Materials laboratories, optics groups and small test houses need to place a heavy sample, mirror or antenna in all six directions, and to shake or tilt it at a useful speed. They need a six-strut positioning hexapod: a top plate carried over a bench base by six legs that change length together. Their own technicians install it and look after it with hand tools, so a worn leg must come out without stripping the rest.

It runs in a clean, dry room at 15 to 30 °C, bolted to a flat bench drilled for M8 screws and 8 mm dowels, inside the user's guard. The payload must stay up when power fails, and a broken sensor wire must stop the machine. For training, it comes with a light removable marker that shows a pivot point well above the plate.

This is a premium product: accuracy and long service count for more than price. The maker is a precision machinery firm with milling, turning, grinding, sheet work and printing, and suppliers for castings, mouldings, heat treatment, plating and catalogue parts.

| Target | Value |
|---|---|
| Travel from mid position, one axis at a time | ±75 mm in both level directions, ±50 mm vertical, ±20° of tilt about both level axes, ±22° about the vertical |
| Speed | 50 mm/s, 20°/s |
| Payload | 200 kg, centred, centre of mass up to 100 mm above the plate |
| Smallest useful step | 2 µm |
| Payload face above bench, mid travel | at most 400 mm |
| Bench circle at mid travel, cables apart | at most 700 mm |
| Mass | at most 45 kg |
| Payload threads | six M6 on a 150 mm circle, six on 200 mm, every 60° |
| Marker above plate | 400 to 600 mm |
| Existing drive rack | 48 V, 780 W for six axes; 24 V and 5 V auxiliaries |
| Volume | 30 a year |

**Design reasoning**

**What the travel asks of one leg**

I set the payload face at 350 mm at mid travel. The lower joints stand 55 mm above the bench on a 248 mm radius, in pairs 110 mm apart. The upper joints lie 32 mm under the payload face on a 154 mm radius. A leg is then 303 mm long between joint centres and leans 30°.

Moving one axis at a time, the shortest leg is 261 mm, with the plate 50 mm down. The longest is 351 mm, at 20° of tilt. I give each strut 259 to 355 mm, a stroke of 96 mm.

With the plate level at mid travel, 2,000 N shared by six legs is 2,000/(6 × cos 30°) = 385 N each. Tilt is worse. At 20° of tilt down toward one pair of upper joints, with the centre of mass 100 mm up, statics puts 0.39 of the weight on each of two legs, about 780 N. I rate the strut at 1,500 N and limit its peak to 1,800 N, because the other directions and the acceleration come on top.

**Folding the strut to keep the plate low**

A motor in line with the screw is the simplest strut. A servo of this power with its brake is 128 mm long and would replace only about 28 mm of belt stage, so the mid length grows to about 403 mm. At the same spread of joints the payload face would stand near 460 mm, over the limit. I lay the motor beside the tube instead, 59.8 mm from the screw, and join the two by a toothed belt.

**Screw, belt and brake**

A 12 mm ball screw with 2 mm lead is driven 30:20 from a 0.42 N m motor. The ideal force is 0.42 × 1.5 × 2π/0.002 = 1,980 N, and about 1,700 N is left after losses. A 5 mm lead would leave 680 N, which is too little. So would a plain trapezoidal screw, at roughly 28 % efficiency.

At 3,000 rpm the strut moves 3,000/60/1.5 × 2 = 67 mm/s. No strut has to move faster than the plate itself in translation. At 20°/s an upper joint, 158 mm from the pivot, moves 55 mm/s.

A ball screw runs backward, so each motor has a 0.5 N m power-off brake. The 780 N leg turns the motor with 780 × 0.002/(2π × 1.5) = 0.17 N m, before friction.

A matched pair of angular-contact bearings takes the thrust both ways. The rod is not keyed. Its twist of up to 36° turns the nut and changes the length by 2 × 36/360 = 0.2 mm, which the controller corrects.

**Joints that neither slip nor rattle**

Ball joints would save many pieces. But a 16 mm ball under 780 N, with a friction of 0.1, resists with 0.6 N m, and that friction would swallow micrometre steps. I use hinges on rolling bearings: a universal joint below, and above it a fork on a trunnion that swivels in the top plate.

Each hinge has two drawn-cup needle bearings of 2.75 kN static, together three times the peak force. After pressing, every cup is gauged and gets a journal ground 0.002 to 0.004 mm over its own size. That is patient work, which 30 machines a year allow.

A leg 24° off square pushes along its pin with 1,800 × sin 24° = 730 N. A small thrust ball bearing of 0.83 kN under each cap takes it. Ground shims centre the joint and preload that pair.

The needles run straight on the pins, so these are hardened steel. A lower pin bends most where it leaves the cross block: 900 N × 5.2 mm on a 6.5 mm diameter gives about 170 MPa, before the notch effect of the 0.2 mm fillet there.

The upper fork's pin stands 34 mm off its seat. Where the trunnion's 15 mm journal enters its front bearing, that bends it with 1,800 × 29.5 N mm, or 160 MPa, so the trunnion is quenched and tempered 42CrMo4 with a 1 mm ground fillet. Two 30202 taper rollers carry it. I estimate 4.5 kN on the front one, against 14.6 kN static.

**Ends of the stroke**

The controller's length limits come first. Then two Hall switches on the tube see a ring magnet on the piston. Polyurethane stops stand 3 mm beyond them. The outer stop ring takes the peak force on about 280 mm², 6 MPa. A steel rim on the rod meets this ring, so the magnet takes no blow.

The switches pull low between the limits and let go at one. A broken core therefore reads as a limit.

**Plates and housings cut from solid**

Castings would need patterns and would still have all their seats machined. At 30 bases and 180 housings a year I cut both from solid.

The base is 25 mm aluminium with three lobes, and all six foot seats are cut in one set-up. The top plate is 50 mm thick, with sides leaning 10°. Each of three sides holds two joint seats, also cut together. Forks and feet are stainless steel. The tube is aluminium, 48 mm outside, and the rod is hollow stainless steel, 36 mm. A bronze bush and an acetal ring guide the rod.

**Leads that move with the legs**

Each leg has a power, a feedback and a limit lead. They hang in slack loops, cross the base and pass through one clamp, where rubber combs grip all 18. Twelve round plugs lie on the bench beside the base. Nothing electrical goes to the top plate. The leads cross the base's opening, so I promise no clear light path through the machine.

**Building and servicing**

The feet are screwed to the base, and a stand through its 200 mm opening holds the top plate. Each strut is built on the bench, then its cross block goes into the foot and its long pin swings into an open saddle. A cap with four screws closes the saddle.

For service the plate is propped. A strut comes off by that cap and two foot pins, which have threads for drawing them. The motor comes off in place once the belt cover is removed, but a new belt means taking the strut to the bench.

**Check against the brief**

- Travel: met one axis at a time, with strut lengths of 261 to 351 mm inside 259 to 355 mm and the upper fork reaching 96° of its 105°. Some combined poses pass the upper fork's angle limit, and the controller refuses them.
- Speed: met; at most 55 mm/s is needed of 67 mm/s.
- Payload of 200 kg: strut force and brake have about half or more in hand in the positions worked out; the corners of travel are to be tested under load.
- Step of 2 µm: to be tested. The encoder sits on the motor and there is no linear scale, so belt stretch and screw error go unseen.
- Face height: met, 350 mm.
- Bench circle: met, about 630 mm over the corners of the belt housings.
- Mass: met, about 37 kg with marker and plugs.
- Payload threads: met, six M6 on 150 mm and six on 200 mm, every 60°.
- Marker: met; its tip spans 478 to 544 mm above the plate.
- Drive rack: its 780 W is enough for the brief's load, since lifting 200 kg at 50 mm/s is 100 W of work. Six motors giving their full 130 W at once would draw more than 780 W with their losses, so the controller slows any move that would take the six together past 780 W. The brakes draw 6 × 0.3 = 1.8 A at 24 V, encoders and limit switches about 1.3 A at 5 V; the buyer has to say whether the rack supplies this and the door switch.
- Holding on power failure: met by the brakes, but each holds through a single belt. Nobody may work under a payload that is not propped. A spring-locked switch for the door of the user's guard therefore comes in the box. The controller gives it the 24 V that unlocks it only when the plate is fully lowered and the drives are off, which is to be tested with the rack; a strut whose belt breaks then drops only 261 − (259 − 3) = 5 mm onto its stop. The switch's two contacts are wired in series with the rack's stop button, so an open door keeps the drives off and the brakes on; this too is to be tested with the rack. After a power failure the door stays locked. A technician opens it with the switch's release key, and the plate is propped before any other work inside the guard.
- Broken sensor wire: met for the limit switches by their logic. A broken encoder wire has to be caught by the drives, which is to be tested with the rack.
- Changing one leg: met with the plate propped, but the shared cable clamp has to be opened for its leads.
- Bench fixing: met, nine M8 screws and two 8 mm dowels.
- Volume: suits cutting from solid. Price: not costed; graded pins and ground shims add skilled work.
- Long service: not shown. Once the buyer gives loads and cycles, shaking included, the life of screw, bearings and belt and the fatigue at the fillets of pins and trunnions must be worked out before release.
- Room of 15 to 30 °C: accuracy is open. Even at plain steel's 12 µm/m per °C, a leg grows 0.303 × 12 × 15 = 55 µm, so the controller needs a correction for temperature.

The struts have no bellows and can pinch between collar and tube nose, so the machine relies on the user's guard and a clean room. The model includes neither this guard nor the switch that locks its door. The stand that props the plate is missing too; it must be designed for the full payload and to pass the leads in the base's opening.

design.py (build123d, millimetres) builds the pieces and their assembly, and ends with product, the parts list, where each made piece names the folder of its shop programs. Its other words: bodies: what moves as one, the first standing still; joins: how the copies of a body hold; joints: a tree, each at 0 in the pose drawn; loops: pins that close a linkage; couples: gears, screws, belts and cables; cables: drawn only; order: each copy with the way it comes from, and how far; show: about six seconds of the product at work; carries: the load of its use; yearly: how many are made in a year; spec: the ratings, loads, sizes and flows of such a product; drives: what moves each axis; tools: tool points with their payload; unit: two parts of one bought reducer or screw. Part 1 of 3:

FILE: design.py
"""Six-strut positioning hexapod, fast build: folded servo struts between a lobed base and a hexagonal top plate."""
import math

from build123d import *


MID_HEIGHT = 350
POSE = dict(z=-5, rx=-7)
TRAVEL = dict(z=50, x=75, y=75, rx=20, ry=20, rz=22)  # each way, one axis at a time
# The passive joints have no stops: the controller works out their angles along every move and refuses one that passes these
JOINT_LIMITS = dict(lean=(8, 50), swing=(-24, 24), bend=(33, 105), twist=(-36, 36), swivel=(-35, 35))

# Base
BASE_D, BASE_T, BASE_CHAMFER = 580, 25, 1.5
BASE_OPENING = 200
FLANK, WAIST, WAIST_R, WAIST_BLEND, LOBE_CORNER = 229, 188, 135, 50, 6
LOBES = (-30, 90, 210)
BOLT_R, BOLT_SPREAD = 274, 20.5
BOLT_HOLE, BOLT_SINK, BOLT_SINK_DEPTH = 9, 14, 9  # for ISO 4762 M8 bench screws
BENCH_PIN, BENCH_SLOT, BENCH_PIN_R, BENCH_PIN_TURN = 8, 18, 271, -3.5  # for ISO 8734 bench pins
TIE_R, TIE_SPREAD, TIE_SPOT, TIE_SPOT_DEPTH = 165, 20, 14, 0.5
WAY_OUT = 30  # the side on which the leads leave
CLAMP_R, CLAMP_L, CLAMP_W, CLAMP_H, CLAMP_PITCH = 160, 164, 18, 16, 76
LEAD_D, SENSOR_LEAD_D, LEAD_PITCH = 5, 3, 7
# Two combs of 60 Shore A rubber close round nine leads; the bar, down on the base, squeezes them by a tenth: 0.5 MPa on the jackets, 70 N of grip on a motor lead
LINER_L, LINER_H, LINER_T, LINER_SQUEEZE = 65, 7, 10, 1.4
LINER_POCKET, LINER_CORNER, LINER_LIP = (LINER_T + 0.2, LINER_L + 0.2), 1.6, 1  # the combs bulge into the bar's windows, whose lips keep them in and stand clear of the leads

# Top plate
TOP_FLATS, TOP_T, TOP_LEAN, TOP_CHAMFER = 250, 50, 10, 1
TOP_OPENING = 120
TOP_INNER_R, TOP_OUTER_R, TOP_THREAD, TOP_THREAD_DEPTH = 75, 100, 6, 12
TOP_PIN, TOP_PIN_SLOT, TOP_PIN_DEPTH, TOP_PIN_AT = 10, 14, 7, -60
SEATS = (30, 150, 270)
SEAT_HALF, SEAT_DOWN, SEAT_SINK, SEAT_ROOM, SEAT_CORNER, SEAT_CUSP = 32, 27, 3, 1.5, 3.5, 1.5
SOCKET_DEPTH, NUT_ROOM, NUT_ROOM_DEPTH, SEAT_THREAD_DEPTH = 25, 28, 31, 10.5

# Legs 1 to 6: the seat that each runs to, and its side of that seat
LEGS = ((30, 1), (150, -1), (150, 1), (270, -1), (270, 1), (30, -1))
FOOT_R, FOOT_HALF, FOOT_SKEW = 242, 55, 18
SHORTEST, LONGEST, OVERTRAVEL = 259, 355, 3  # between the joint centres; from full speed the brake stops a strut in 2.4

# Forks of the universal joints: pin along x, joint centre at the origin, ears standing toward +z
EAR_R, EAR_IN, EAR_OUT = 10, 11, 20.5
EAR_BEVEL, EAR_EDGE = 1, 2  # lead-ins at the tips and the inner edges, which also let crossed forks pass each other
NEEDLE_BEARING_BORE, NEEDLE_BEARING_OD, NEEDLE_BEARING_L = 8, 12, 8  # HK0808, 2.75 kN static
NEEDLE_BEARING_NEEDLE, NEEDLE_BEARING_N, NEEDLE_BEARING_WALL = 1.5, 15, 0.5
PRESS, LIGHT_PRESS, SLIP = 0.02, 0.015, 0.03
CUP_SEAT, CUP_FROM = NEEDLE_BEARING_OD - LIGHT_PRESS, EAR_IN + 0.2  # N6
# Every cup is pressed in and gauged before its pin is chosen, and the pin goes in through it. Seated, its needles enclose 8.013 to 8.043:
# the journals are ground in grades, and each cup takes the grade 0.002 to 0.004 over its own size, which preloads it. One middle grade is drawn
PIN_GRADES = [round(8.016 + 0.002 * k, 3) for k in range(16)]
PIN_D, PIN_END, PIN_TAPER = PIN_GRADES[7], CUP_FROM + NEEDLE_BEARING_L, (0.2, 0.8)
PIN_SEAT, PIN_FOOT, PIN_FILLET, PIN_PLAY = 6.5, 3.5, 0.2, 0.01
NOSE_L, PULLER, PULLER_DEPTH = 4, 3, 5  # the nose carries the end bearing, and in a short pin the thread that draws it
# A thrust ball bearing F5-10M under each cap takes the hinge's end load: 0.83 kN static, against 0.51 at a strut's peak force and 0.73 at the limit of swing
END_BEARING, END_BALL, END_WASHER, END_PLAY = (5, 10, 4), 1.6, 1.4, 0.2  # the needles alone centre the pin, so the housing washer has play in its pocket
# The two shims of a hinge are ground to its measured stack: they set block or head midway between the ears within 0.01,
# and stand 0.02 proud in all, so that the caps, screwed down tight, preload the end bearings with about 250 N
SHIM_D, SHIM_T = 8, 0.5
CAP_T, CAP_HUB, CAP_HUB_TOP, CAP_SCREW, CAP_SCREW_L, CAP_SCREW_R, CAP_HOLE = 1.5, 11.8, 4.5, 2, 6, 8, 2.2
CAP_SPIGOT_L, CAP_THREAD_DEPTH = 1.1, 5.5
BLOCK_W, BLOCK_H, BLOCK_CORNER, BLOCK_CHAMFER = 20, 16, 2, 1
FOOT_D, FOOT_FLATS, FOOT_T, FOOT_HEIGHT, FOOT_SCREWS = 64, 44, 7, 30, (44, 30)
FOOT_PILOT, FOOT_PILOT_L, DOWEL_D, DOWEL_L, DOWEL_OFF, DOWEL_HOLE = 12, 4, 4, 12, 16.5, 4.1
FOOT_RELIEF, FOOT_RELIEF_L, FOOT_RELIEF_DEPTH = 18, 30, 2  # under the strut fork's lower cap
FOOT_PILOT_DEPTH, DOWEL_DEPTH, BASE_THREAD_DEPTH = 6, 10, 12  # in the base
FORK_REACH, FORK_T, FORK_W, FORK_L, FORK_CORNER, FORK_SCREWS = 19, 6, 47, 45, 4, (38, 34)
FORK_RECESS, FORK_RECESS_DEPTH = 22, 2.8
COLLAR_D, COLLAR_REACH, COLLAR_T = 46, 16, 6
COLLAR_FLAT, COLLAR_BEVEL, STUD_L, STUD_BORE = 18, 2.5, 9, 20

# Upper flange and its trunnion: seat face at z = 0
FLANGE_D, FLANGE_FLATS, FLANGE_T, FLANGE_SCREWS = 62, 40, 6, (26, 44)
FLANGE_SINK, FLANGE_SINK_DEPTH, STAND_OFF = 10.4, 2.8, 34
SPIGOT_D, SPIGOT_L, FLANGE_BORE = 39, 23, 30
# Two 30202 taper roller bearings back to back, 14.6 kN static each; a strut's peak force puts 4.5 kN on the front one
SWIVEL_BORE, SWIVEL_OD, SWIVEL_T, SWIVEL_B, SWIVEL_CW, SWIVEL_CORNER = 15, 35, 11.75, 11, 10, 0.6
SWIVEL_ROLLER, SWIVEL_N, SWIVEL_ANGLE, SWIVEL_LEAN, SWIVEL_APEX, SWIVEL_S = 4.7, 14, 13.134, 11.067, -57.987, 65.118
SWIVEL_FRONT, SWIVEL_APART, SWIVEL_SPACER_D = 4.5, 5, 20  # the front inner ring's back; the shoulder between the outer rings
SWIVEL_NUT_D, SWIVEL_NUT_L, SWIVEL_NUT_SLOT = 25, 5, (4, 2)  # KM 2
SHIELD_D, SHIELD_TOP = 38, 7.5
SHIELD_HUB, SHIELD_RELIEF, SHIELD_GAP = 24, 0.8, 0.3
NECK_D, HEAD_D, HEAD_FROM, HEAD_CHAMFER = 20, 30, STAND_OFF - 12, 0.8
HEAD_SCREWS, HEAD_SINK, HEAD_JAW, HEAD_GAP, HEAD_CAP_L = (10, 12), 6, 3.5, 1, 19.8  # the cap never meets the saddle, so that its screws squeeze the pin
HEAD_THREAD_DEPTH, JOURNAL_FILLET, TRUNNION_END = 7, 1, -30

# Strut: lower joint centre at the origin, z along the strut, x toward the motor
HOUSING_W, BLOCK_HALF, ARM_END, ARM_TOP, BLOCK_TOP = 52, 25, 88, 49, 71
HOUSING_CORNER, ARM_CORNER, HOUSING_CHAMFER = 4, 2, 0.5
CASE_R, CASE_HALF, CASE_ROOF = 19.5, 15, 43  # belt case, with room to lift the belt over the pulley's flange
BAY_HALF, BAY_CORNER, POST_FROM, POST_W, POST_CORNER = 23.2, 5.2, 76.5, 22, 2  # bays for the nut bars, and between their ends a post for the cover
COVER_T, COVER_END, COVER_SCREWS = 2, 85.5, [(x, k * y) for x, y in ((29, 19), (80.5, 6.5)) for k in (-1, 1)]
FORK_SCREW_L, FORK_THREAD_DEPTH, M3_DEPTH = 40, 12, 8
THRUST_BEARING, THRUST_Z, SHOULDER_BORE = (10, 26, 8), 47, 21.5  # 7000, a matched pair back to back: clamped face to face, it has its preload
THRUST_TOP = THRUST_Z + 2 * THRUST_BEARING[2]
RETAINER_Z, RETAINER_D, RETAINER_BORE, RETAINER_SCREW_R = 64, 41, 21, 16.25
RETAINER_GAP = 0.6  # under its flange, so that the screws clamp the outer rings
VENT_D, ROD_VENT_UP = 3.3, 13  # the rod breathes into the tube, the tube under the retainer into the belt case, and that round its cover
TUBE_D, TUBE_TOP = 48, 232
TUBE_BORE, TUBE_DOWEL_AT, TUBE_DOWEL_D, TUBE_DOWEL_L, TUBE_DOWEL_OUT = 42, (-21.5, -13), 3, 10, 4
TUBE_THROAT, BUSH_SEAT, BUSH_Z, BUSH_L, BUSH_GROOVE, BUSH_GROOVE_W = 36.6, 40, 205, 18.5, 38, 4
WIPER_Z, WIPER_OD, WIPER_L, WIPER_PRESS, WIPER_LIP = 224, 42, 4, 0.15, 35.4  # sunk, so that the rod's flats stay outside its lip
NOSE_SCREW_Z, NOSE_SPOT, NOSE_SPOT_D = 220, 23.5, 6.5
WINDOW_Z, WINDOW_L, WINDOW_W, WINDOW_FLAT, WINDOW_RIM, WINDOW_SQUEEZE = 100, 24, 8, 23, 2.5, 0.5  # for greasing the screw
WINDOW_PLUG_L = 1.8
ROD_D, ROD_FLATS, ROD_FLAT_L = 36, 34, 9
ROD_BORE, ROD_THREAD, ROD_THREAD_L = 28.9, 30, 11
ROD_RIM, ROD_RIM_T, ROD_UNDERCUT = 41.4, 2, 35.4  # the rim meets the stop ring and shields the magnet
PISTON_D, PISTON_FLANGE, PISTON_SEAT, GUIDE_L, MAGNET_L, PISTON_THREAD_END = 39, 2, 33, 9, 4, 26
# End stops of 90 Shore A polyurethane: a strut's peak force presses the stop ring with 6 MPa and the buffer with 4
STOP_OD, STOP_ID, STOP_T, STOP_SEAT, STOP_SEAT_L = 41.8, 36.8, 6, 41.5, 4
BUFFER_OD, BUFFER_ID, BUFFER_T, BUFFER_SPIGOT, BUFFER_SPIGOT_L = 37, 25.2, 5, 26, 2.5
PISTON_SHOULDER = PISTON_FLANGE + GUIDE_L + MAGNET_L
PISTON_DROP = SHORTEST - OVERTRAVEL - BUFFER_T - BLOCK_TOP  # from the upper joint centre to the piston's foot
ROD_TOP, ROD_FOOT = -COLLAR_REACH - COLLAR_T, PISTON_SHOULDER - PISTON_DROP
TUBE_STEP = LONGEST + OVERTRAVEL + ROD_FOOT + ROD_RIM_T + STOP_T
SPANNER_HOLE, SPANNER_R, NUT_SPANNER_HOLE, NUT_SPANNER_R, SPANNER_DEPTH = 2.5, 14.3, 2, 10.1, 3  # for the pin spanners that tighten the piston on the nut

# Ball screw, belt stage and motor
SCREW_D, SCREW_LEAD, SCREW_END, SCREW_COLLAR, SCREW_THREAD_END = 12, 2, 22.7, (14.5, 4), 209
NUT_D, NUT_L, NUT_THREAD, NUT_THREAD_L = 24, 20, 20, 8
TIP_D, TIP_GUIDE_L, CLIP_T, CLIP_GROOVE, TIP_L = 8, 8, 0.8, 7.6, 11
BELT_PITCH, BELT_W, BELT_TEETH, SCREW_TEETH, MOTOR_TEETH = 3, 9, 65, 30, 20  # HTD 195-3M-9
BELT_BACK, BELT_LAND, BELT_TOOTH = 0.8, 0.38, ((0.35, 1.15), (0.65, 0.94), (0.88, 0.55), (1.1, 0))
PULLEY_Z, PULLEY_FACE, PULLEY_FLANGE, PULLEY_FLANGE_D, PULLEY_HUB, PULLEY_HUB_L = 29, 10.3, 1.2, 32, 16, 7
PULLEY_L = PULLEY_FACE + 2 * PULLEY_FLANGE
KEY_W, KEY_L, KEY_DEPTH, SPACER_D = 3, 10, 1.8, 14.5
MOTOR_X = 59.8  # where a belt of nominal length lies taut
MOTOR_W, MOTOR_FLANGE, MOTOR_BODY, MOTOR_BRAKE, MOTOR_L, MOTOR_CAP_D, MOTOR_CAP_FLAT = 48, 7, 56, 80, 128, 47.5, 22.5
MOTOR_SCREWS, MOTOR_HOLE, MOTOR_NOTCH = 39, 4.8, 4.5
BELT_SLACK, TAKE_UP = 2, 1.5  # the motor slides in slots: inward to take the belt on, outward to tension it and follow its wear
NUT_BAR_W, NUT_BAR_T, MOTOR_SCREW_L = 7, 5, 20
MOTOR_PILOT, MOTOR_PILOT_L, SHAFT_D, SHAFT_L, SHAFT_FLAT = 30, 2.5, 8, 27, 3.5
GLAND_Z, GLAND_APART, GLAND_L = 71, 15, 13

# Limit sensor strip on the underside of the tube
STRIP_FLAT, STRIP_Z, STRIP_L, STRIP_W, STRIP_T = 23.4, 73, 130, 9, 0.8
STRIP_SCREWS, STRIP_HOLE, STRIP_SOCKET = (77, 199), 2.7, 130
STRIP_HALLS = (88, 192)  # they switch with the magnet 4 away, at the slide's ends and 3 before its stops
HOOD_W, HOOD_H, HOOD_WALL, HOOD_BOSS, HOOD_PLAY = 12.2, 5.7, 1.3, 6.5, 0.3
SADDLE_AT, SADDLE_D, SADDLE_L, SADDLE_SLOT = 92, 6, 12, (4, 2)  # the lead's jacket is tied into this saddle, with a slack loop from there to the plug
CABLE_TIE_W, CABLE_TIE_T, CABLE_TIE_HEAD = 2.5, 1, (5, 4.7, 3.6)
SOCKET_SIZE = (4.3, 8.3, 7.3)  # JST GH, four poles, with its plug

# Demonstration load and the plugs on the bench
DISC_D, DISC_T, DISC_HOLE, DISC_HOLE_R, DISC_HOLE_AT = 180, 10, 8.5, 50, -12
DISC_SMALL_HOLE, DISC_SMALL_SPREAD = 4, 45  # one on each side of each screw
POINTER_D, POINTER_TOP, POINTER_THREAD_L, BOB_D, BOB_L = 6, 478, 10, 20, 66
POINTER_CHAMFER, BOB_THREAD_L = 0.5, 13
PLUG_D, PLUG_L, PLUG_PITCH, PLUG_FIRST = 26, 112, 27.5, -121

# Metric screws: pitch, clearance hole, head of ISO 4762, head of ISO 7380, their keys
PITCH = {2: 0.4, 2.5: 0.45, 3: 0.5, 4: 0.7, 5: 0.8, 6: 1}
CLEAR = {2.5: 2.9, 3: 3.4, 4: 4.5, 5: 5.5, 6: 6.6}
CAP_HEAD = {2: (3.8, 1.5), 3: (5.5, 2.5), 4: (7, 3), 5: (8.5, 4), 6: (10, 5)}
BUTTON_HEAD = {2.5: (4.7, 1.4, 1.5), 3: (5.7, 1.65, 2), 5: (9.5, 2.75, 3)}
FINE = 1  # pitch of the large threads, which are tightened against a shoulder; these, the lock nuts and all screws of a leg take thread locker
LEAD_IN = 0.4
ON_END, SIDEWAYS = (Align.CENTER, Align.CENTER, Align.MIN), (Align.MIN, Align.CENTER, Align.MIN)


def polar(r, angle):
    return r * math.cos(math.radians(angle)), r * math.sin(math.radians(angle))


def grid(w, h):
    return [(x * w / 2, y * h / 2) for x in (-1, 1) for y in (-1, 1)]


def turned(point, angle):
    return tuple(Vector(point).rotate(Axis.Z, angle))[:2]


def broken(*corners):
    """A turned contour as (diameter, z) points; a third number breaks that corner."""
    points = []
    for k, (d, z, *cut) in enumerate(corners):
        for other in (corners[k - 1], corners[k + 1]) if cut else ():
            way = Vector((other[0] - d) / 2, other[1] - z).normalized() * cut[0]
            points.append((d + 2 * way.X, z + way.Y))
        if not cut:
            points.append((d, z))
    return points


def half_section(points):
    return Plane.XZ * Face(Wire.make_polygon([(d / 2, z) for d, z in points]))


def sleeve(outside, bore, z0, z1, edge=0.3, mouth=0.3):
    """The contour of a plain ring with broken edges."""
    middle = (z0 + z1) / 2
    return broken((bore, middle), (bore, z0, mouth), (outside, z0, edge), (outside, z1, edge), (bore, z1, mouth), (bore, middle))[1:-1]


def tapped_hole(d, depth):
    """A blind thread at the current locations, drilled three pitches deeper."""
    Hole(d / 2, depth)
    Hole(round(d - PITCH[d], 2) / 2, depth + 3 * PITCH[d])


def bore(d, depth, lead_in=LEAD_IN):
    """A fitting bore with its lead-in, at the current locations."""
    Hole(d / 2, depth)
    Cone(d / 2, d / 2 + lead_in, lead_in, align=(Align.CENTER, Align.CENTER, Align.MAX), mode=Mode.SUBTRACT)


# ---------------------------------------------------------------- base and top plate

def foot_place(seat, side):
    """The joint centre of a foot, x along its pin."""
    return Rot(0, 0, seat + 60 * side) * Pos(FOOT_R, -side * FOOT_HALF, BASE_T + FOOT_HEIGHT) * Rot(0, 0, side * (FOOT_SKEW - 90))


def foot_screws(side):
    return [turned(p, -side * FOOT_SKEW) for p in grid(*FOOT_SCREWS)]


def foot_dowel(side):
    return turned((0, -side * DOWEL_OFF), -side * FOOT_SKEW)


def on_base(points_of):
    return [tuple((foot_place(*leg) * Pos(*p)).position)[:2] for leg in LEGS for p in points_of(leg[1])]


BOLTS = [polar(BOLT_R, lobe + k * BOLT_SPREAD) for lobe in LOBES for k in (-1, 0, 1)]
TIES = [polar(TIE_R, lobe + k * TIE_SPREAD) for lobe in LOBES for k in (-1, 1)]
CLAMP_HOLES = [turned((CLAMP_R, k * CLAMP_PITCH), WAY_OUT) for k in (-1, 0, 1)]
BENCH_SLOT_AT, BENCH_HOLE_AT = [polar(BENCH_PIN_R, lobe + BENCH_PIN_TURN) for lobe in LOBES[:2]]
BENCH_SLOT_WAY = LOBES[0] + BENCH_PIN_TURN + 150  # toward the round hole


def base_outline():
    with BuildSketch() as plan:
        Circle(BASE_D / 2)
        with PolarLocations(FLANK, 3, SEATS[0]):
            Rectangle(BASE_D, BASE_D, align=(Align.MIN, Align.CENTER), mode=Mode.SUBTRACT)
        with PolarLocations(WAIST + WAIST_R, 3, SEATS[0]):
            Circle(WAIST_R, mode=Mode.SUBTRACT)
        fillet([v for v in plan.vertices() if Vector(v).length < BASE_D / 2 - 1], WAIST_BLEND)
        fillet([v for v in plan.vertices() if Vector(v).length > BASE_D / 2 - 0.01 and abs(max(Vector(v).dot(Vector(polar(1, a))) for a in SEATS) - FLANK) < 0.01], LOBE_CORNER)
    return plan.sketch


def make_base():
    with BuildPart() as base:
        extrude(base_outline(), BASE_T)
        Hole(BASE_OPENING / 2)
        chamfer(base.edges().group_by(Axis.Z)[-1], BASE_CHAMFER)
        with Locations((0, 0, BASE_T)):
            with Locations(*BOLTS):
                CounterBoreHole(BOLT_HOLE / 2, BOLT_SINK / 2, BOLT_SINK_DEPTH)
            with Locations(BENCH_HOLE_AT):
                Hole(BENCH_PIN / 2)
            with Locations(*TIES):
                Hole(TIE_SPOT / 2, TIE_SPOT_DEPTH)
            with Locations(*on_base(foot_screws), *CLAMP_HOLES, *TIES):
                tapped_hole(5, BASE_THREAD_DEPTH)
            with Locations(*on_base(lambda side: [(0, 0)])):  # pilots of the feet
                bore(FOOT_PILOT, FOOT_PILOT_DEPTH)
            with Locations(*on_base(lambda side: [foot_dowel(side)])):  # dowels that clock them
                Hole((DOWEL_D - PRESS) / 2, DOWEL_DEPTH)
        with BuildSketch():
            with Locations(BENCH_SLOT_AT):
                SlotOverall(BENCH_SLOT, BENCH_PIN, rotation=BENCH_SLOT_WAY)
        extrude(amount=BASE_T, mode=Mode.SUBTRACT)
    return base.part


def side_face(azimuth):
    """The middle of a leaning side of the top plate, level with the joints: z outward, x down the face."""
    return Rot(0, 0, azimuth) * Pos(TOP_FLATS / 2, 0, 0) * Rot(0, 90 + TOP_LEAN, 0) * Pos(SEAT_DOWN, 0, 0)


def seat_place(seat, side):
    return side_face(seat) * Pos(0, side * SEAT_HALF, -SEAT_SINK)


def seat_outline():
    """Two scoops for a pair of flanges, open toward the underside, with a wedge left between them."""
    with BuildSketch() as recess:
        with GridLocations(0, 2 * SEAT_HALF, 1, 2):
            Circle(FLANGE_D / 2 + SEAT_ROOM)
        with Locations((-FLANGE_FLATS / 2 - SEAT_ROOM, 0)):
            Rectangle(FLANGE_D, TOP_FLATS, align=(Align.MAX, Align.CENTER), mode=Mode.SUBTRACT)
        fillet(recess.vertices().group_by(Axis.X)[0], SEAT_CORNER)
        fillet(recess.vertices().filter_by_position(Axis.Y, -SEAT_CUSP, SEAT_CUSP), SEAT_CUSP)
    return recess.sketch


TOP_THREADS = [polar(r, 30 + 60 * k) for r in (TOP_INNER_R, TOP_OUTER_R) for k in range(6)]


def make_top_plate():
    with BuildPart() as plate:
        with BuildSketch():
            RegularPolygon(TOP_FLATS / 2, 6, major_radius=False)
        extrude(amount=-TOP_T, taper=TOP_LEAN)
        with BuildSketch():  # chamfer round the payload face
            RegularPolygon(TOP_FLATS / 2 - TOP_CHAMFER, 6, major_radius=False)
        extrude(amount=-TOP_T, taper=-45, mode=Mode.INTERSECT)
        with Locations((0, 0, 0), Pos(0, 0, -TOP_T) * Rot(180, 0, 0)):
            bore(TOP_OPENING, TOP_T, TOP_CHAMFER)
        with Locations(*TOP_THREADS):
            tapped_hole(TOP_THREAD, TOP_THREAD_DEPTH)
        with Locations(polar(TOP_OUTER_R, TOP_PIN_AT)):
            Hole(TOP_PIN / 2, TOP_PIN_DEPTH)
        with BuildSketch():
            with PolarLocations(TOP_OUTER_R, 1, TOP_PIN_AT + 180):
                SlotOverall(TOP_PIN_SLOT, TOP_PIN)
        extrude(amount=-TOP_PIN_DEPTH, mode=Mode.SUBTRACT)
        for seat in SEATS:
            extrude(side_face(seat) * seat_outline(), SEAT_SINK, both=True, mode=Mode.SUBTRACT)
        with Locations(*[seat_place(*leg) for leg in LEGS]):
            bore(SPIGOT_D, SOCKET_DEPTH)
            Hole(NUT_ROOM / 2, NUT_ROOM_DEPTH)
            with GridLocations(*FLANGE_SCREWS, 2, 2):
                tapped_hole(5, SEAT_THREAD_DEPTH)
    return plate.part


# ---------------------------------------------------------------- universal joints

CAP_SCREWS = [polar(CAP_SCREW_R, 45 + 90 * k) for k in range(4)]


def ear_face(side):
    """The outer face of an ear: z along the pin, x toward the ear's tip."""
    return Location(Plane((side * EAR_OUT, 0, 0), x_dir=(0, 0, 1), z_dir=(side, 0, 0)))


def ear_outline():
    """The ear on the +x side, seen from its tip."""
    with BuildSketch() as plan:
        with Locations((EAR_IN, 0)):
            Rectangle(EAR_OUT - EAR_IN, 2 * EAR_R, align=(Align.MIN, Align.CENTER))
        chamfer(plan.vertices().group_by(Axis.X)[0], EAR_EDGE)
    return plan.sketch


def ears(reach):
    """Two ears on a plate that lies reach under the pin, bored for the needle bearings and tapped for the caps."""
    with BuildPart(mode=Mode.PRIVATE) as pair:
        with BuildSketch(*[Plane(ear_face(side)) for side in (1, -1)]):
            Circle(EAR_R)
            Rectangle(reach, 2 * EAR_R, align=(Align.MAX, Align.CENTER))
        extrude(amount=EAR_IN - EAR_OUT)
        extrude(Sketch([Rot(0, 0, angle) * ear_outline().face() for angle in (0, 180)]), reach, both=True, mode=Mode.INTERSECT)
        with BuildSketch(Plane.XZ):
            with Locations((0, EAR_R - EAR_BEVEL)):
                Trapezoid(2 * (EAR_IN + EAR_BEVEL), EAR_BEVEL, 45, rotation=180, align=(Align.CENTER, Align.MAX))
        extrude(amount=EAR_R, both=True, mode=Mode.SUBTRACT)
        with Locations(ear_face(1), ear_face(-1)):
            bore(CUP_SEAT, EAR_OUT)
            with Locations(*CAP_SCREWS):
                tapped_hole(CAP_SCREW, CAP_THREAD_DEPTH)
    return pair.part


FOOT_CONTOUR = broken((0, -FOOT_HEIGHT - FOOT_PILOT_L), (FOOT_PILOT - SLIP, -FOOT_HEIGHT - FOOT_PILOT_L, 0.5), (FOOT_PILOT - SLIP, -FOOT_HEIGHT), (FOOT_D, -FOOT_HEIGHT, 0.5), (FOOT_D, FOOT_T - FOOT_HEIGHT))


def make_foot_right():
    with BuildPart() as foot:
        revolve(half_section([*FOOT_CONTOUR, (0, FOOT_T - FOOT_HEIGHT)]))
        Box(FOOT_D + 1, FOOT_FLATS, 4 * FOOT_HEIGHT, rotation=(0, 0, -FOOT_SKEW), mode=Mode.INTERSECT)
        with Locations(*foot_screws(1)):
            Hole(CLEAR[5] / 2, 2 * FOOT_HEIGHT)
        with Locations(foot_dowel(1)):
            Hole(DOWEL_HOLE / 2, 2 * FOOT_HEIGHT)
        with BuildSketch(Plane.XY.offset(FOOT_T - FOOT_HEIGHT)):
            SlotOverall(FOOT_RELIEF_L, FOOT_RELIEF, rotation=90)
        extrude(amount=-FOOT_RELIEF_DEPTH, mode=Mode.SUBTRACT)
        add(ears(FOOT_HEIGHT - FOOT_T))
    return foot.part


def make_foot_left():
    with BuildPart() as foot:
        add(make_foot_right())
        mirror(about=Plane.XZ, mode=Mode.REPLACE)
    return foot.part


def block_outline():
    with BuildSketch() as plan:
        Rectangle(BLOCK_W, BLOCK_W)
        fillet(plan.vertices(), BLOCK_CORNER)
    return plan.sketch


def cheek(way, z=0):
    """The middle of a side of the cross block, or of the trunnion's head: z outward."""
    return Location(Plane(Vector(way) * BLOCK_W / 2 + (0, 0, z), z_dir=way))


BLOCK_WAYS = [Vector(1, 0, 0), Vector(0, 1, 0)]


def make_cross_block():  # one solid piece, whose four cheeks stop the pins' shoulders
    with BuildPart() as block:
        extrude(block_outline(), BLOCK_H / 2, both=True)
        chamfer(block.edges().filter_by(Plane.XY), BLOCK_CHAMFER)
        with Locations(*[cheek(k * way) for way in BLOCK_WAYS for k in (1, -1)]):
            bore(PIN_SEAT, BLOCK_W / 2, PIN_FILLET)
    return block.part


NOSE_D, NOSE_END = END_BEARING[0], PIN_END + NOSE_L
SHORT_SEAT, SHORT_SHOULDER = PIN_SEAT + LIGHT_PRESS, BLOCK_W / 2
WAIST_D, LONG_SHOULDER = PIN_SEAT - PIN_PLAY, BLOCK_W / 2 + PIN_PLAY


def journal_contour(shoulder):
    """From a pin's shoulder to the end of its nose; a taper at each end of the journal leads it in between the needles."""
    small, run = PIN_D - 2 * PIN_TAPER[0], PIN_TAPER[1]
    return broken((small, shoulder), (PIN_D, shoulder + run), (PIN_D, PIN_END - run), (small, PIN_END), (NOSE_D, PIN_END), (NOSE_D, NOSE_END, 0.3), (0, NOSE_END))


def round_edge(part, d, z):
    return part.edges().filter_by(GeomType.CIRCLE).filter_by(lambda edge: abs(2 * edge.radius - d) + abs(edge.arc_center.Z - z) < 0.001)


def make_long_pin():  # the trunnion's head is clamped on its waist, between the two shoulders
    half = [(WAIST_D, LONG_SHOULDER), *journal_contour(LONG_SHOULDER)]
    with BuildPart() as pin:
        revolve(half_section([*[(d, -z) for d, z in half[::-1]], *half]))
        fillet([edge for k in (1, -1) for edge in (*round_edge(pin, WAIST_D, k * LONG_SHOULDER), *round_edge(pin, NOSE_D, k * PIN_END))], PIN_FILLET)
    return pin.part


def make_short_pin():  # two are pressed against each other through their seated cups, up to their shoulders, so that the ears take no force
    with BuildPart() as pin:
        revolve(half_section([*broken((0, PIN_FOOT), (SHORT_SEAT, PIN_FOOT, LEAD_IN), (SHORT_SEAT, SHORT_SHOULDER)), *journal_contour(SHORT_SHOULDER)]))
        fillet([*round_edge(pin, SHORT_SEAT, SHORT_SHOULDER), *round_edge(pin, NOSE_D, PIN_END)], PIN_FILLET)
        with Locations((0, 0, NOSE_END)):
            tapped_hole(PULLER, PULLER_DEPTH)
    return pin.part


SHIM_BORE = NOSE_D + 2 * PIN_FILLET


def make_shim():
    with BuildPart() as shim:
        Cylinder(SHIM_D / 2, SHIM_T, align=ON_END)
        Hole(SHIM_BORE / 2)
    return shim.part


def fork_outline():
    with BuildSketch() as plan:
        RectangleRounded(FORK_W - 2 * SLIP, FORK_L - 2 * SLIP, FORK_CORNER)
    return plan.sketch


def make_strut_fork():  # its plate closes the foot of the housing
    with BuildPart() as fork:
        extrude(Pos(0, 0, -FORK_REACH) * fork_outline(), -FORK_T)
        chamfer(fork.edges().group_by(Axis.Z)[0], LEAD_IN)
        with Locations((0, 0, -FORK_REACH - FORK_T)):  # room for the lock nut
            Cylinder(FORK_RECESS / 2, FORK_RECESS_DEPTH, align=ON_END, mode=Mode.SUBTRACT)
        with GridLocations(*FORK_SCREWS, 2, 2):
            Hole(CLEAR[4] / 2, 2 * FORK_REACH)
        add(ears(FORK_REACH))
    return fork.part


STUD_END, THREAD_RELIEF = ROD_TOP - STUD_L, 2
ROD_FORK_CONTOUR = broken((STUD_BORE, ROD_TOP), (STUD_BORE, STUD_END, 0.3), (ROD_THREAD, STUD_END, 0.8), (ROD_THREAD, ROD_TOP - THREAD_RELIEF), (ROD_THREAD - 1.6, ROD_TOP - THREAD_RELIEF),
                          (ROD_THREAD - 1.6, ROD_TOP), (COLLAR_D, ROD_TOP, 0.5), (COLLAR_D, -COLLAR_REACH))


def make_rod_fork():
    with BuildPart() as fork:
        revolve(half_section([(0, ROD_TOP), *ROD_FORK_CONTOUR, (0, -COLLAR_REACH)]))
        split(bisect_by=Plane.XZ.offset(-COLLAR_FLAT))  # the flat clears the flange and its bevel the trunnion's neck
        split(bisect_by=Plane((0, COLLAR_FLAT - COLLAR_BEVEL, -COLLAR_REACH), z_dir=(0, -1, -1)))
        add(ears(COLLAR_REACH))
    return fork.part


CAP_SPIGOT, CAP_POCKET, CAP_FLOOR = CUP_SEAT - SLIP, END_BEARING[1] + END_PLAY, PIN_END + SHIM_T + END_BEARING[2] - EAR_OUT
CAP_CONTOUR = broken((0, CAP_FLOOR), (CAP_POCKET, CAP_FLOOR), (CAP_POCKET, -CAP_SPIGOT_L, 0.3), (CAP_SPIGOT, -CAP_SPIGOT_L, 0.3), (CAP_SPIGOT, 0), (2 * EAR_R, 0), (2 * EAR_R, CAP_T, 0.2),
                     (CAP_HUB, CAP_T), (CAP_HUB, CAP_HUB_TOP, 0.5), (0, CAP_HUB_TOP))


def make_bearing_cap():  # the end bearing lies on the floor of its pocket
    with BuildPart() as cap:
        revolve(half_section(CAP_CONTOUR))
        with Locations(*CAP_SCREWS):
            Hole(CAP_HOLE / 2)
    return cap.part


SWIVEL_SEAT, FRONT_SEAT = SWIVEL_OD - PRESS, SWIVEL_FRONT - SWIVEL_T
REAR_SEAT = FRONT_SEAT - SWIVEL_APART
SWIVEL_REAR = REAR_SEAT - SWIVEL_T
FLANGE_CONTOUR = broken((FLANGE_BORE, REAR_SEAT), (SWIVEL_SEAT, REAR_SEAT), (SWIVEL_SEAT, -SPIGOT_L, LEAD_IN), (SPIGOT_D - SLIP, -SPIGOT_L, 0.6), (SPIGOT_D - SLIP, 0), (FLANGE_D, 0, 0.3), (FLANGE_D, FLANGE_T, 0.5),
                        (SWIVEL_SEAT, FLANGE_T, LEAD_IN), (SWIVEL_SEAT, FRONT_SEAT), (FLANGE_BORE, FRONT_SEAT))


def flange_sinks():
    """Counterbores that run out through the rim."""
    with BuildSketch() as plan:
        with GridLocations(FLANGE_SCREWS[0], FLANGE_SCREWS[1] + FLANGE_SINK, 2, 2):
            SlotCenterToCenter(FLANGE_SINK, FLANGE_SINK, rotation=90)
    return plan.sketch


def make_flange():
    with BuildPart() as flange:
        revolve(half_section(FLANGE_CONTOUR))
        Box(FLANGE_FLATS, 2 * FLANGE_D, 4 * SPIGOT_L, mode=Mode.INTERSECT)
        extrude(Pos(0, 0, FLANGE_T) * flange_sinks(), -FLANGE_SINK_DEPTH, mode=Mode.SUBTRACT)
        with GridLocations(*FLANGE_SCREWS, 2, 2):
            Hole(CLEAR[5] / 2)
    return flange.part


SWIVEL_SPACER_CONTOUR = sleeve(SWIVEL_SPACER_D, SWIVEL_BORE + 0.1, SWIVEL_REAR + SWIVEL_B, SWIVEL_FRONT - SWIVEL_B)


def make_swivel_spacer():  # ground 0.005 short of its bearings' measured gap, so that the nut, tight at 15 N m, gives them a light preload
    with BuildPart() as spacer:
        revolve(half_section(SWIVEL_SPACER_CONTOUR))
    return spacer.part


SHIELD_PLUG, SHIELD_LIP = SWIVEL_OD - 2 * SHIELD_GAP, FLANGE_T + SHIELD_GAP
SHIELD_CONTOUR = broken((SWIVEL_BORE + 0.1, SWIVEL_FRONT), (SHIELD_HUB, SWIVEL_FRONT), (SHIELD_HUB, SWIVEL_FRONT + SHIELD_RELIEF), (SHIELD_PLUG, SWIVEL_FRONT + SHIELD_RELIEF), (SHIELD_PLUG, SHIELD_LIP),
                        (SHIELD_D, SHIELD_LIP), (SHIELD_D, SHIELD_TOP, 0.5), (SWIVEL_BORE + 0.1, SHIELD_TOP, JOURNAL_FILLET), (SWIVEL_BORE + 0.1, SWIVEL_FRONT))[:-1]


def make_swivel_shield():  # keeps the grease in by a narrow gap, and bridges the journal's fillet
    with BuildPart() as shield:
        revolve(half_section(SHIELD_CONTOUR))
    return shield.part


JOURNAL_END = SWIVEL_REAR + THREAD_RELIEF - 0.3
TRUNNION_CONTOUR = broken((0, TRUNNION_END), (SWIVEL_BORE, TRUNNION_END, 0.8), (SWIVEL_BORE, JOURNAL_END - THREAD_RELIEF), (SWIVEL_BORE - 1.6, JOURNAL_END - THREAD_RELIEF), (SWIVEL_BORE - 1.6, JOURNAL_END),
                          (SWIVEL_BORE, JOURNAL_END), (SWIVEL_BORE, SHIELD_TOP), (NECK_D, SHIELD_TOP), (NECK_D, HEAD_FROM), (HEAD_D, HEAD_FROM))
HEAD_TOP = STAND_OFF - HEAD_GAP / 2


def make_trunnion():  # its head is a saddle, into which the rod fork's pin is laid
    with BuildPart() as trunnion:
        with Locations((0, 0, HEAD_FROM)):
            Box(BLOCK_W, 2 * EAR_R, HEAD_TOP - HEAD_FROM, align=ON_END)
        chamfer([edge for face in trunnion.faces().filter_by(Axis.X) for edge in face.edges().sort_by(Axis.Z)[1:]], HEAD_CHAMFER)
        revolve(half_section([*TRUNNION_CONTOUR[:-1], (0, HEAD_FROM)]))
        fillet(round_edge(trunnion, SWIVEL_BORE, SHIELD_TOP), JOURNAL_FILLET)
        with Locations(*[cheek((k, 0, 0), STAND_OFF) for k in (1, -1)]):
            bore(PIN_SEAT, BLOCK_W / 2, PIN_FILLET)
        with BuildSketch(Plane.YZ):  # lead-ins along the saddle's mouth
            with Locations((0, HEAD_TOP)):
                Trapezoid(PIN_SEAT + 2 * LEAD_IN, 2 * LEAD_IN, 45, rotation=180, align=(Align.CENTER, Align.MIN))
        extrude(amount=BLOCK_W, both=True, mode=Mode.SUBTRACT)
        with Locations((0, 0, HEAD_TOP)):
            with GridLocations(*HEAD_SCREWS, 2, 2):
                tapped_hole(3, HEAD_THREAD_DEPTH)
    return trunnion.part


HEAD_CAP_CONTOUR = sleeve(2 * EAR_R, PIN_SEAT, -HEAD_CAP_L / 2, HEAD_CAP_L / 2, HEAD_CHAMFER, PIN_FILLET)
HEAD_CAP_PLACE = Pos(0, 0, STAND_OFF) * Rot(0, -90, 0)
HEAD_SCREW_PLACES = [Pos(HEAD_JAW, y, z) * Rot(0, 90, 0) for z, y in grid(*HEAD_SCREWS)]


def make_head_cap():  # z along the pin, x toward the crown
    with BuildPart() as cap:
        revolve(half_section(HEAD_CAP_CONTOUR))
        split(bisect_by=Plane.YZ.offset(HEAD_GAP / 2))
        with Locations(*HEAD_SCREW_PLACES):
            Cylinder(HEAD_SINK / 2, EAR_R, align=ON_END, mode=Mode.SUBTRACT)
            Hole(CLEAR[3] / 2, HEAD_JAW)
    return cap.part


# ---------------------------------------------------------------- strut

def housing_outline():
    with BuildSketch() as plan:
        with Locations(((ARM_END - BLOCK_HALF) / 2, 0)):
            Rectangle(ARM_END + BLOCK_HALF, HOUSING_W)
        fillet(plan.vertices().group_by(Axis.X)[0], HOUSING_CORNER)
        fillet(plan.vertices().group_by(Axis.X)[-1], ARM_CORNER)
    return plan.sketch


def rebate_outline(x0, x1, play=0):
    with BuildSketch() as plan:
        with Locations(((x0 + x1) / 2, 0)):
            RectangleRounded(x1 - x0 - 2 * play, FORK_W - 2 * play, FORK_CORNER)
    return plan.sketch


SLIDE, SLIDE_MIDDLE = BELT_SLACK + TAKE_UP, MOTOR_X + (TAKE_UP - BELT_SLACK) / 2


def case_outline():
    with BuildSketch() as plan:
        with Locations((SLIDE_MIDDLE, 0)):
            Rectangle(MOTOR_W + SLIDE, 2 * BAY_HALF)
        with Locations((POST_FROM, 0)):
            Rectangle(MOTOR_W, POST_W, align=(Align.MIN, Align.CENTER), mode=Mode.SUBTRACT)
        fillet(plan.vertices().group_by(Axis.X)[1], POST_CORNER)
        fillet([*plan.vertices().group_by(Axis.X)[0], *plan.vertices().group_by(Axis.X)[-1]], BAY_CORNER)
        Rectangle(MOTOR_X, 2 * CASE_HALF, align=(Align.MIN, Align.CENTER))
        Circle(CASE_R)
    return plan.sketch


def slide_slot(width, x=0, y=0):
    """The slot for the motor's pilot, or for the screw that stands so far from it."""
    with BuildSketch() as plan:
        with Locations((SLIDE_MIDDLE + x, y)):
            SlotCenterToCenter(SLIDE, width)
    return plan.sketch


def pilot_outline():
    return slide_slot(MOTOR_PILOT + 0.1)


def screw_slots():
    return [slide_slot(CLEAR[4], *p) for p in grid(MOTOR_SCREWS, MOTOR_SCREWS)]


RETAINER_SCREWS, VENT = [polar(RETAINER_SCREW_R, 45 + 90 * k) for k in range(4)], (RETAINER_SCREW_R, 0)
MOTOR_HOLES = [(MOTOR_X + x, y) for x, y in grid(MOTOR_SCREWS, MOTOR_SCREWS)]
FORK_HOLES = grid(*FORK_SCREWS[::-1])
TUBE_PILOT, PILOT_CHAMFER = TUBE_BORE - 0.1, 0.8


def make_housing():
    with BuildPart() as housing:
        extrude(Pos(0, 0, FORK_REACH) * housing_outline(), ARM_TOP - FORK_REACH)
        chamfer(housing.edges().group_by(Axis.Z)[0], HOUSING_CHAMFER)
        with Locations((0, 0, ARM_TOP)):  # the tube's pilot
            Cylinder(TUBE_PILOT / 2, RETAINER_Z - ARM_TOP, align=ON_END)
        chamfer(housing.edges().sort_by(Axis.Z)[-1], PILOT_CHAMFER)
        # From below: rebates for the fork and the cover, and the belt case
        for outline, top in ((rebate_outline(-FORK_L / 2, COVER_END), FORK_REACH + COVER_T), (rebate_outline(-FORK_L / 2, FORK_L / 2), FORK_REACH + FORK_T), (case_outline(), CASE_ROOF)):
            extrude(outline, top, mode=Mode.SUBTRACT)
        with Locations(*FORK_HOLES):
            Hole(CLEAR[4] / 2, BLOCK_TOP)
        with Locations(*[Pos(x, y, FORK_REACH + COVER_T) * Rot(180, 0, 0) for x, y in COVER_SCREWS]):
            tapped_hole(3, M3_DEPTH)
        # From above: the tube's dowel and the seats of the thrust bearings and the motor
        with Locations((*TUBE_DOWEL_AT, ARM_TOP)):
            Hole((TUBE_DOWEL_D - PRESS) / 2, TUBE_DOWEL_L)
        with Locations((0, 0, RETAINER_Z)):
            bore(THRUST_BEARING[1], RETAINER_Z - THRUST_Z)
            Hole(SHOULDER_BORE / 2)
            with Locations(*RETAINER_SCREWS):
                tapped_hole(3, M3_DEPTH)
            with Locations(VENT):  # toward the motor, so never on the low side, where grease runs
                Hole(VENT_D / 2)
        for slot in (pilot_outline(), *screw_slots()):
            extrude(slot, ARM_TOP, mode=Mode.SUBTRACT)
    return housing.part


NUT_BAR_HOLES = [(k * MOTOR_SCREWS / 2, 0) for k in (-1, 1)]


def nut_bar_outline():
    with BuildSketch() as plan:
        SlotCenterToCenter(MOTOR_SCREWS, NUT_BAR_W)
    return plan.sketch


def make_nut_bar():  # slides with the motor under the roof of the belt case, so that the belt is tensioned from above
    with BuildPart() as bar:
        extrude(nut_bar_outline(), NUT_BAR_T)
        with Locations(*NUT_BAR_HOLES):
            Hole(4 / 2)
    return bar.part


def cover_outline():
    return rebate_outline(FORK_L / 2, COVER_END, 0.25)


def make_belt_cover():
    with BuildPart() as cover:
        extrude(cover_outline(), COVER_T)
        with Locations(*COVER_SCREWS):
            Hole(CLEAR[3] / 2)
    return cover.part


RETAINER_FOOT, RETAINER_TOP = RETAINER_Z + RETAINER_GAP, BLOCK_TOP + BUFFER_SPIGOT_L
RETAINER_CONTOUR = broken((RETAINER_BORE, RETAINER_Z), (RETAINER_BORE, THRUST_TOP), (THRUST_BEARING[1] - SLIP, THRUST_TOP, 0.3), (THRUST_BEARING[1] - SLIP, RETAINER_FOOT), (RETAINER_D, RETAINER_FOOT, 0.3),
                          (RETAINER_D, BLOCK_TOP, 0.5), (BUFFER_SPIGOT, BLOCK_TOP), (BUFFER_SPIGOT, RETAINER_TOP, 0.5), (RETAINER_BORE, RETAINER_TOP, 0.3), (RETAINER_BORE, RETAINER_Z))[1:-1]
RETAINER_SINK, RETAINER_SINK_DEPTH = 6, 3.2


def make_retainer():  # clamps the thrust pair with 6 kN, its screws at 1.1 N m, and stands clear of the tube
    with BuildPart() as retainer:
        revolve(half_section(RETAINER_CONTOUR))
        with Locations(*[(x, y, BLOCK_TOP) for x, y in RETAINER_SCREWS]):
            CounterBoreHole(CLEAR[3] / 2, RETAINER_SINK / 2, RETAINER_SINK_DEPTH, BLOCK_TOP)
    return retainer.part


SPACER_CONTOUR = sleeve(SPACER_D, THRUST_BEARING[0] + 0.1, PULLEY_Z + PULLEY_L, THRUST_Z)


def make_spacer():  # the lock nut, at 8 N m, clamps pulley, spacer and inner rings to the screw's collar
    with BuildPart() as spacer:
        revolve(half_section(SPACER_CONTOUR))
    return spacer.part


TUBE_BORE_END = TUBE_STEP - STOP_SEAT_L
TUBE_CONTOUR = broken((TUBE_THROAT, TUBE_STEP), (STOP_SEAT, TUBE_STEP), (STOP_SEAT, TUBE_BORE_END), (TUBE_BORE, TUBE_BORE_END), (TUBE_BORE, ARM_TOP, LEAD_IN), (TUBE_D, ARM_TOP), (TUBE_D, TUBE_TOP, 0.8),
                      (WIPER_OD, TUBE_TOP, LEAD_IN), (WIPER_OD, WIPER_Z), (BUSH_SEAT, WIPER_Z, LEAD_IN), (BUSH_SEAT, BUSH_Z), (TUBE_THROAT, BUSH_Z))
TUBE_DOWEL_HOLES = [turned(TUBE_DOWEL_AT, angle) for angle in (0, 180)]  # one for a right leg, one for a left
TUBE_DOWEL_HOLE, TUBE_DOWEL_DEPTH = TUBE_DOWEL_D + 0.1, TUBE_DOWEL_OUT + 1
HOOD_FROM, HOOD_TO = STRIP_Z - HOOD_PLAY - HOOD_WALL, STRIP_Z + STRIP_L + HOOD_PLAY + HOOD_WALL


def under_tube(z, r=STRIP_FLAT):
    """A place on the underside of the tube: z outward, y along the strut."""
    return Location(Plane((0, -r, z), x_dir=(1, 0, 0), z_dir=(0, -1, 0)))

def window_outline(rim=0):
    with BuildSketch() as plan:
        RectangleRounded(WINDOW_W + 2 * rim, WINDOW_L + 2 * rim, 2.5)
    return plan.sketch


WINDOW = Rot(0, 0, 180) * under_tube(WINDOW_Z, WINDOW_FLAT)
WINDOW_FLAT_L = WINDOW_L + 2 * WINDOW_RIM + 1


def tube_foot_outline():
    with BuildSketch() as plan:
        RectangleRounded(2 * BLOCK_HALF, HOUSING_W, HOUSING_CORNER)
    return plan.sketch


def make_tube():
    with BuildPart() as tube:
        extrude(Pos(0, 0, ARM_TOP) * tube_foot_outline(), BLOCK_TOP - ARM_TOP)
        Hole(TUBE_D / 2)
        revolve(half_section(TUBE_CONTOUR))
        # The fork's screws pass through the housing and draw the square foot down on it
        with Locations(*[Pos(x, y, ARM_TOP) * Rot(180, 0, 0) for x, y in FORK_HOLES]):
            tapped_hole(4, FORK_THREAD_DEPTH)
        with Locations(*[Pos(x, y, ARM_TOP) * Rot(180, 0, 0) for x, y in TUBE_DOWEL_HOLES]):
            Hole(TUBE_DOWEL_HOLE / 2, TUBE_DOWEL_DEPTH)
        with Locations(WINDOW):
            Box(TUBE_D, WINDOW_FLAT_L, TUBE_D, align=ON_END, mode=Mode.SUBTRACT)
        extrude(WINDOW * window_outline(), -TUBE_D / 4, mode=Mode.SUBTRACT)
        with Locations(under_tube((HOOD_FROM + HOOD_TO) / 2)):  # bed of the sensor strip
            Box(TUBE_D, HOOD_TO - HOOD_FROM + 2 * HOOD_PLAY, TUBE_D, align=ON_END, mode=Mode.SUBTRACT)
        with Locations(*[under_tube(z) for z in STRIP_SCREWS]):
            Hole(2.5 / 2, TUBE_D / 4)
        with Locations(under_tube(NOSE_SCREW_Z, TUBE_D / 2)):
            CounterBoreHole(3 / 2, NOSE_SPOT_D / 2, TUBE_D / 2 - NOSE_SPOT, TUBE_D / 4)
    return tube.part


BUSH_OD, BUSH_ID, BUSH_TOP = BUSH_SEAT + 0.07, ROD_D + 0.08, BUSH_Z + BUSH_L  # the bore closes by 0.04 as the bush is pressed in
BUSH_CONTOUR = broken((BUSH_ID, NOSE_SCREW_Z), (BUSH_ID, BUSH_Z, 0.5), (BUSH_OD, BUSH_Z, 0.5), (BUSH_OD, NOSE_SCREW_Z - BUSH_GROOVE_W / 2), (BUSH_GROOVE, NOSE_SCREW_Z - BUSH_GROOVE_W / 2),
                      (BUSH_GROOVE, NOSE_SCREW_Z + BUSH_GROOVE_W / 2), (BUSH_OD, NOSE_SCREW_Z + BUSH_GROOVE_W / 2), (BUSH_OD, BUSH_TOP, 0.3), (BUSH_ID, BUSH_TOP, 0.3), (BUSH_ID, NOSE_SCREW_Z))[1:-1]


def make_nose_bush():
    with BuildPart() as bush:
        revolve(half_section(BUSH_CONTOUR))
    return bush.part


STOP_CONTOUR = sleeve(STOP_OD, STOP_ID, TUBE_STEP - STOP_T, TUBE_STEP, mouth=0.1)
BUFFER_CONTOUR = sleeve(BUFFER_OD, BUFFER_ID, BLOCK_TOP, BLOCK_TOP + BUFFER_T)


def make_stop_ring():
    with BuildPart() as ring:
        revolve(half_section(STOP_CONTOUR))
    return ring.part


def make_buffer():
    with BuildPart() as buffer:
        revolve(half_section(BUFFER_CONTOUR))
    return buffer.part


ROD_RELIEF, RIM_TOP = ROD_THREAD + 0.2, ROD_FOOT + ROD_RIM_T
ROD_CONTOUR = broken((ROD_BORE, ROD_FOOT + ROD_THREAD_L + THREAD_RELIEF), (ROD_RELIEF, ROD_FOOT + ROD_THREAD_L + THREAD_RELIEF), (ROD_RELIEF, ROD_FOOT + ROD_THREAD_L), (ROD_THREAD, ROD_FOOT + ROD_THREAD_L), (ROD_THREAD, ROD_FOOT),
                     (ROD_RIM, ROD_FOOT, 0.3), (ROD_RIM, RIM_TOP), (ROD_UNDERCUT, RIM_TOP), (ROD_UNDERCUT, RIM_TOP + THREAD_RELIEF), (ROD_D - SLIP, RIM_TOP + THREAD_RELIEF),
                     (ROD_D - SLIP, ROD_TOP, 0.8), (ROD_THREAD, ROD_TOP), (ROD_THREAD, ROD_TOP - ROD_THREAD_L), (ROD_RELIEF, ROD_TOP - ROD_THREAD_L),
                     (ROD_RELIEF, ROD_TOP - ROD_THREAD_L - THREAD_RELIEF), (ROD_BORE, ROD_TOP - ROD_THREAD_L - THREAD_RELIEF))


def make_rod():  # upper joint centre at the origin
    with BuildPart() as rod:
        revolve(half_section(ROD_CONTOUR))
        with Locations((0, 0, ROD_TOP - ROD_FLAT_L)):  # spanner flats
            with PolarLocations(ROD_FLATS / 2, 2, 90):
                Box(ROD_D, ROD_D, 2 * ROD_FLAT_L, align=SIDEWAYS, mode=Mode.SUBTRACT)
        with Locations(Pos(0, 0, ROD_FOOT + ROD_VENT_UP) * Rot(0, 90, 0)):  # stays below the nose bush
            Hole(VENT_D / 2, ROD_D)
    return rod.part


PISTON_L = NUT_L + NUT_THREAD_L
PISTON_CONTOUR = broken((NUT_THREAD, NUT_L), (NUT_D + 0.1, NUT_L), (NUT_D + 0.1, 0, LEAD_IN), (PISTON_D, 0, 0.3), (PISTON_D, PISTON_FLANGE), (PISTON_SEAT, PISTON_FLANGE), (PISTON_SEAT, PISTON_SHOULDER, 0.3),
                        (ROD_THREAD - 1.6, PISTON_SHOULDER), (ROD_THREAD - 1.6, PISTON_SHOULDER + THREAD_RELIEF), (ROD_THREAD, PISTON_SHOULDER + THREAD_RELIEF), (ROD_THREAD, PISTON_THREAD_END - 0.8),
                        (ROD_THREAD - 1.6, PISTON_THREAD_END), (ROD_THREAD - 1.6, PISTON_L, 0.5), (NUT_THREAD, PISTON_L))


def make_piston():  # joins the ball nut to the rod
    with BuildPart() as piston:
        revolve(half_section(PISTON_CONTOUR))
        with PolarLocations(SPANNER_R, 2):
            Cylinder(SPANNER_HOLE / 2, SPANNER_DEPTH, align=ON_END, mode=Mode.SUBTRACT)
    return piston.part


GUIDE_PLAY, GUIDE_END_PLAY = 0.15, 0.3  # room for the acetal to grow when warm; the rod seats on the piston, not on the magnet
GUIDE_CONTOUR = sleeve(TUBE_BORE - GUIDE_PLAY, PISTON_SEAT + 0.06, PISTON_FLANGE, PISTON_FLANGE + GUIDE_L - GUIDE_END_PLAY, edge=0.5)
TIP_GUIDE_CONTOUR = sleeve(ROD_BORE - GUIDE_PLAY, TIP_D + 0.1, SCREW_THREAD_END, SCREW_THREAD_END + TIP_GUIDE_L, edge=0.8)


def make_guide_ring():
    with BuildPart() as ring:
        revolve(half_section(GUIDE_CONTOUR))
    return ring.part


def make_tip_guide():  # steadies the free end of the screw inside the rod
    with BuildPart() as guide:
        revolve(half_section(TIP_GUIDE_CONTOUR))
    return guide.part


def make_sensor_board():  # y is the height along the strut
    with BuildPart() as board:
        with BuildSketch():
            with Locations((0, STRIP_Z + STRIP_L / 2)):
                Rectangle(STRIP_W, STRIP_L)
            with Locations(*[(0, y) for y in STRIP_SCREWS]):
                Circle(STRIP_HOLE / 2, mode=Mode.SUBTRACT)
        extrude(amount=STRIP_T)
    return board.part


SADDLE_Z = HOOD_H + SADDLE_SLOT[1] + SADDLE_D / 2


def make_sensor_hood():
    with BuildPart() as hood:
        with Locations((0, (HOOD_FROM + HOOD_TO) / 2)):
            Box(HOOD_W, HOOD_TO - HOOD_FROM, HOOD_H, align=ON_END)
            chamfer(hood.edges().group_by(Axis.Z)[-1], 0.8)
            Box(STRIP_W + 2 * HOOD_PLAY, STRIP_L + 2 * HOOD_PLAY, HOOD_H - HOOD_WALL, align=ON_END, mode=Mode.SUBTRACT)
        with Locations(*[(0, y, STRIP_T) for y in STRIP_SCREWS]):  # bosses that clamp the board
            Cylinder(HOOD_BOSS / 2, HOOD_H - HOOD_WALL, align=ON_END)
            Hole(CLEAR[2.5] / 2)
        with Locations((0, STRIP_SOCKET)):  # the plug stands out through an open window, with its latch free
            Box(STRIP_W - 1, SOCKET_SIZE[1] + 3, HOOD_H, align=ON_END, mode=Mode.SUBTRACT)
        with Locations((0, SADDLE_AT, HOOD_H)):  # the saddle: a round bar on two feet; the lead stands 0.4 out of its groove, for the tie to squeeze
            Box(SADDLE_D, SADDLE_L, SADDLE_Z - HOOD_H, align=ON_END)
            Box(SADDLE_D, SADDLE_SLOT[0], SADDLE_Z - HOOD_H, align=ON_END, mode=Mode.SUBTRACT)
        with BuildSketch(Plane.XZ.offset(-SADDLE_AT)):
            with Locations((0, SADDLE_Z)):
                Circle(SADDLE_D / 2)
                SlotOverall(SADDLE_D, SENSOR_LEAD_D, rotation=90, align=(Align.MIN, Align.CENTER), mode=Mode.SUBTRACT)
        extrude(amount=SADDLE_L / 2, both=True)
    return hood.part


# ---------------------------------------------------------------- cable clamp and demonstration load

CLAMP_ORDER = (5, 4, 6, 1, 3, 2)  # the legs, across the clamp
LEADS = (LEAD_D, LEAD_D, SENSOR_LEAD_D)  # of one leg: power, feedback, limit sensors
CLAMP_ROWS = (-CLAMP_PITCH / 2, CLAMP_PITCH / 2)
LINER_GROOVES = [((k - 4) * LEAD_PITCH, d) for k, d in enumerate(3 * LEADS)]
GROOVES = [row + y for row in CLAMP_ROWS for y, d in LINER_GROOVES]
POCKET_DEPTH = 2 * LINER_H - LINER_SQUEEZE


def liner_outline():
    with BuildSketch() as plan:
        Rectangle(LINER_L, LINER_H, align=(Align.CENTER, Align.MAX))
        for x, d in LINER_GROOVES:
            with Locations((x, 0)):
                Circle(d / 2, mode=Mode.SUBTRACT)
    return plan.sketch


def make_clamp_liner():  # as cut, before it is squeezed
    with BuildPart() as liner:
        extrude(liner_outline(), LINER_T)
    return liner.part


def liner_pocket(row):
    with BuildSketch() as plan:
        with Locations((0, row)):
            RectangleRounded(*LINER_POCKET, LINER_CORNER)
    return plan.sketch


CLAMP_WINDOW = LINER_L - 2 * LINER_LIP


def make_cable_clamp():
    with BuildPart() as clamp:
        Box(CLAMP_W, CLAMP_L, CLAMP_H, align=ON_END)
        for row in CLAMP_ROWS:
            extrude(liner_pocket(row), POCKET_DEPTH, mode=Mode.SUBTRACT)
            with Locations((0, row)):
                Box(CLAMP_W, CLAMP_WINDOW, POCKET_DEPTH - LINER_LIP, align=ON_END, mode=Mode.SUBTRACT)
        with GridLocations(0, CLAMP_PITCH, 1, 3):
            Hole(CLEAR[5] / 2)
    return clamp.part


DISC_CONTOUR = broken((0, 0), (DISC_D, 0, 0.5), (DISC_D, DISC_T, 1), (0, DISC_T))
DISC_SCREWS = [polar(TOP_INNER_R, lobe) for lobe in LOBES]
DISC_HOLES = [polar(DISC_HOLE_R, DISC_HOLE_AT + 90 * k) for k in range(4)]
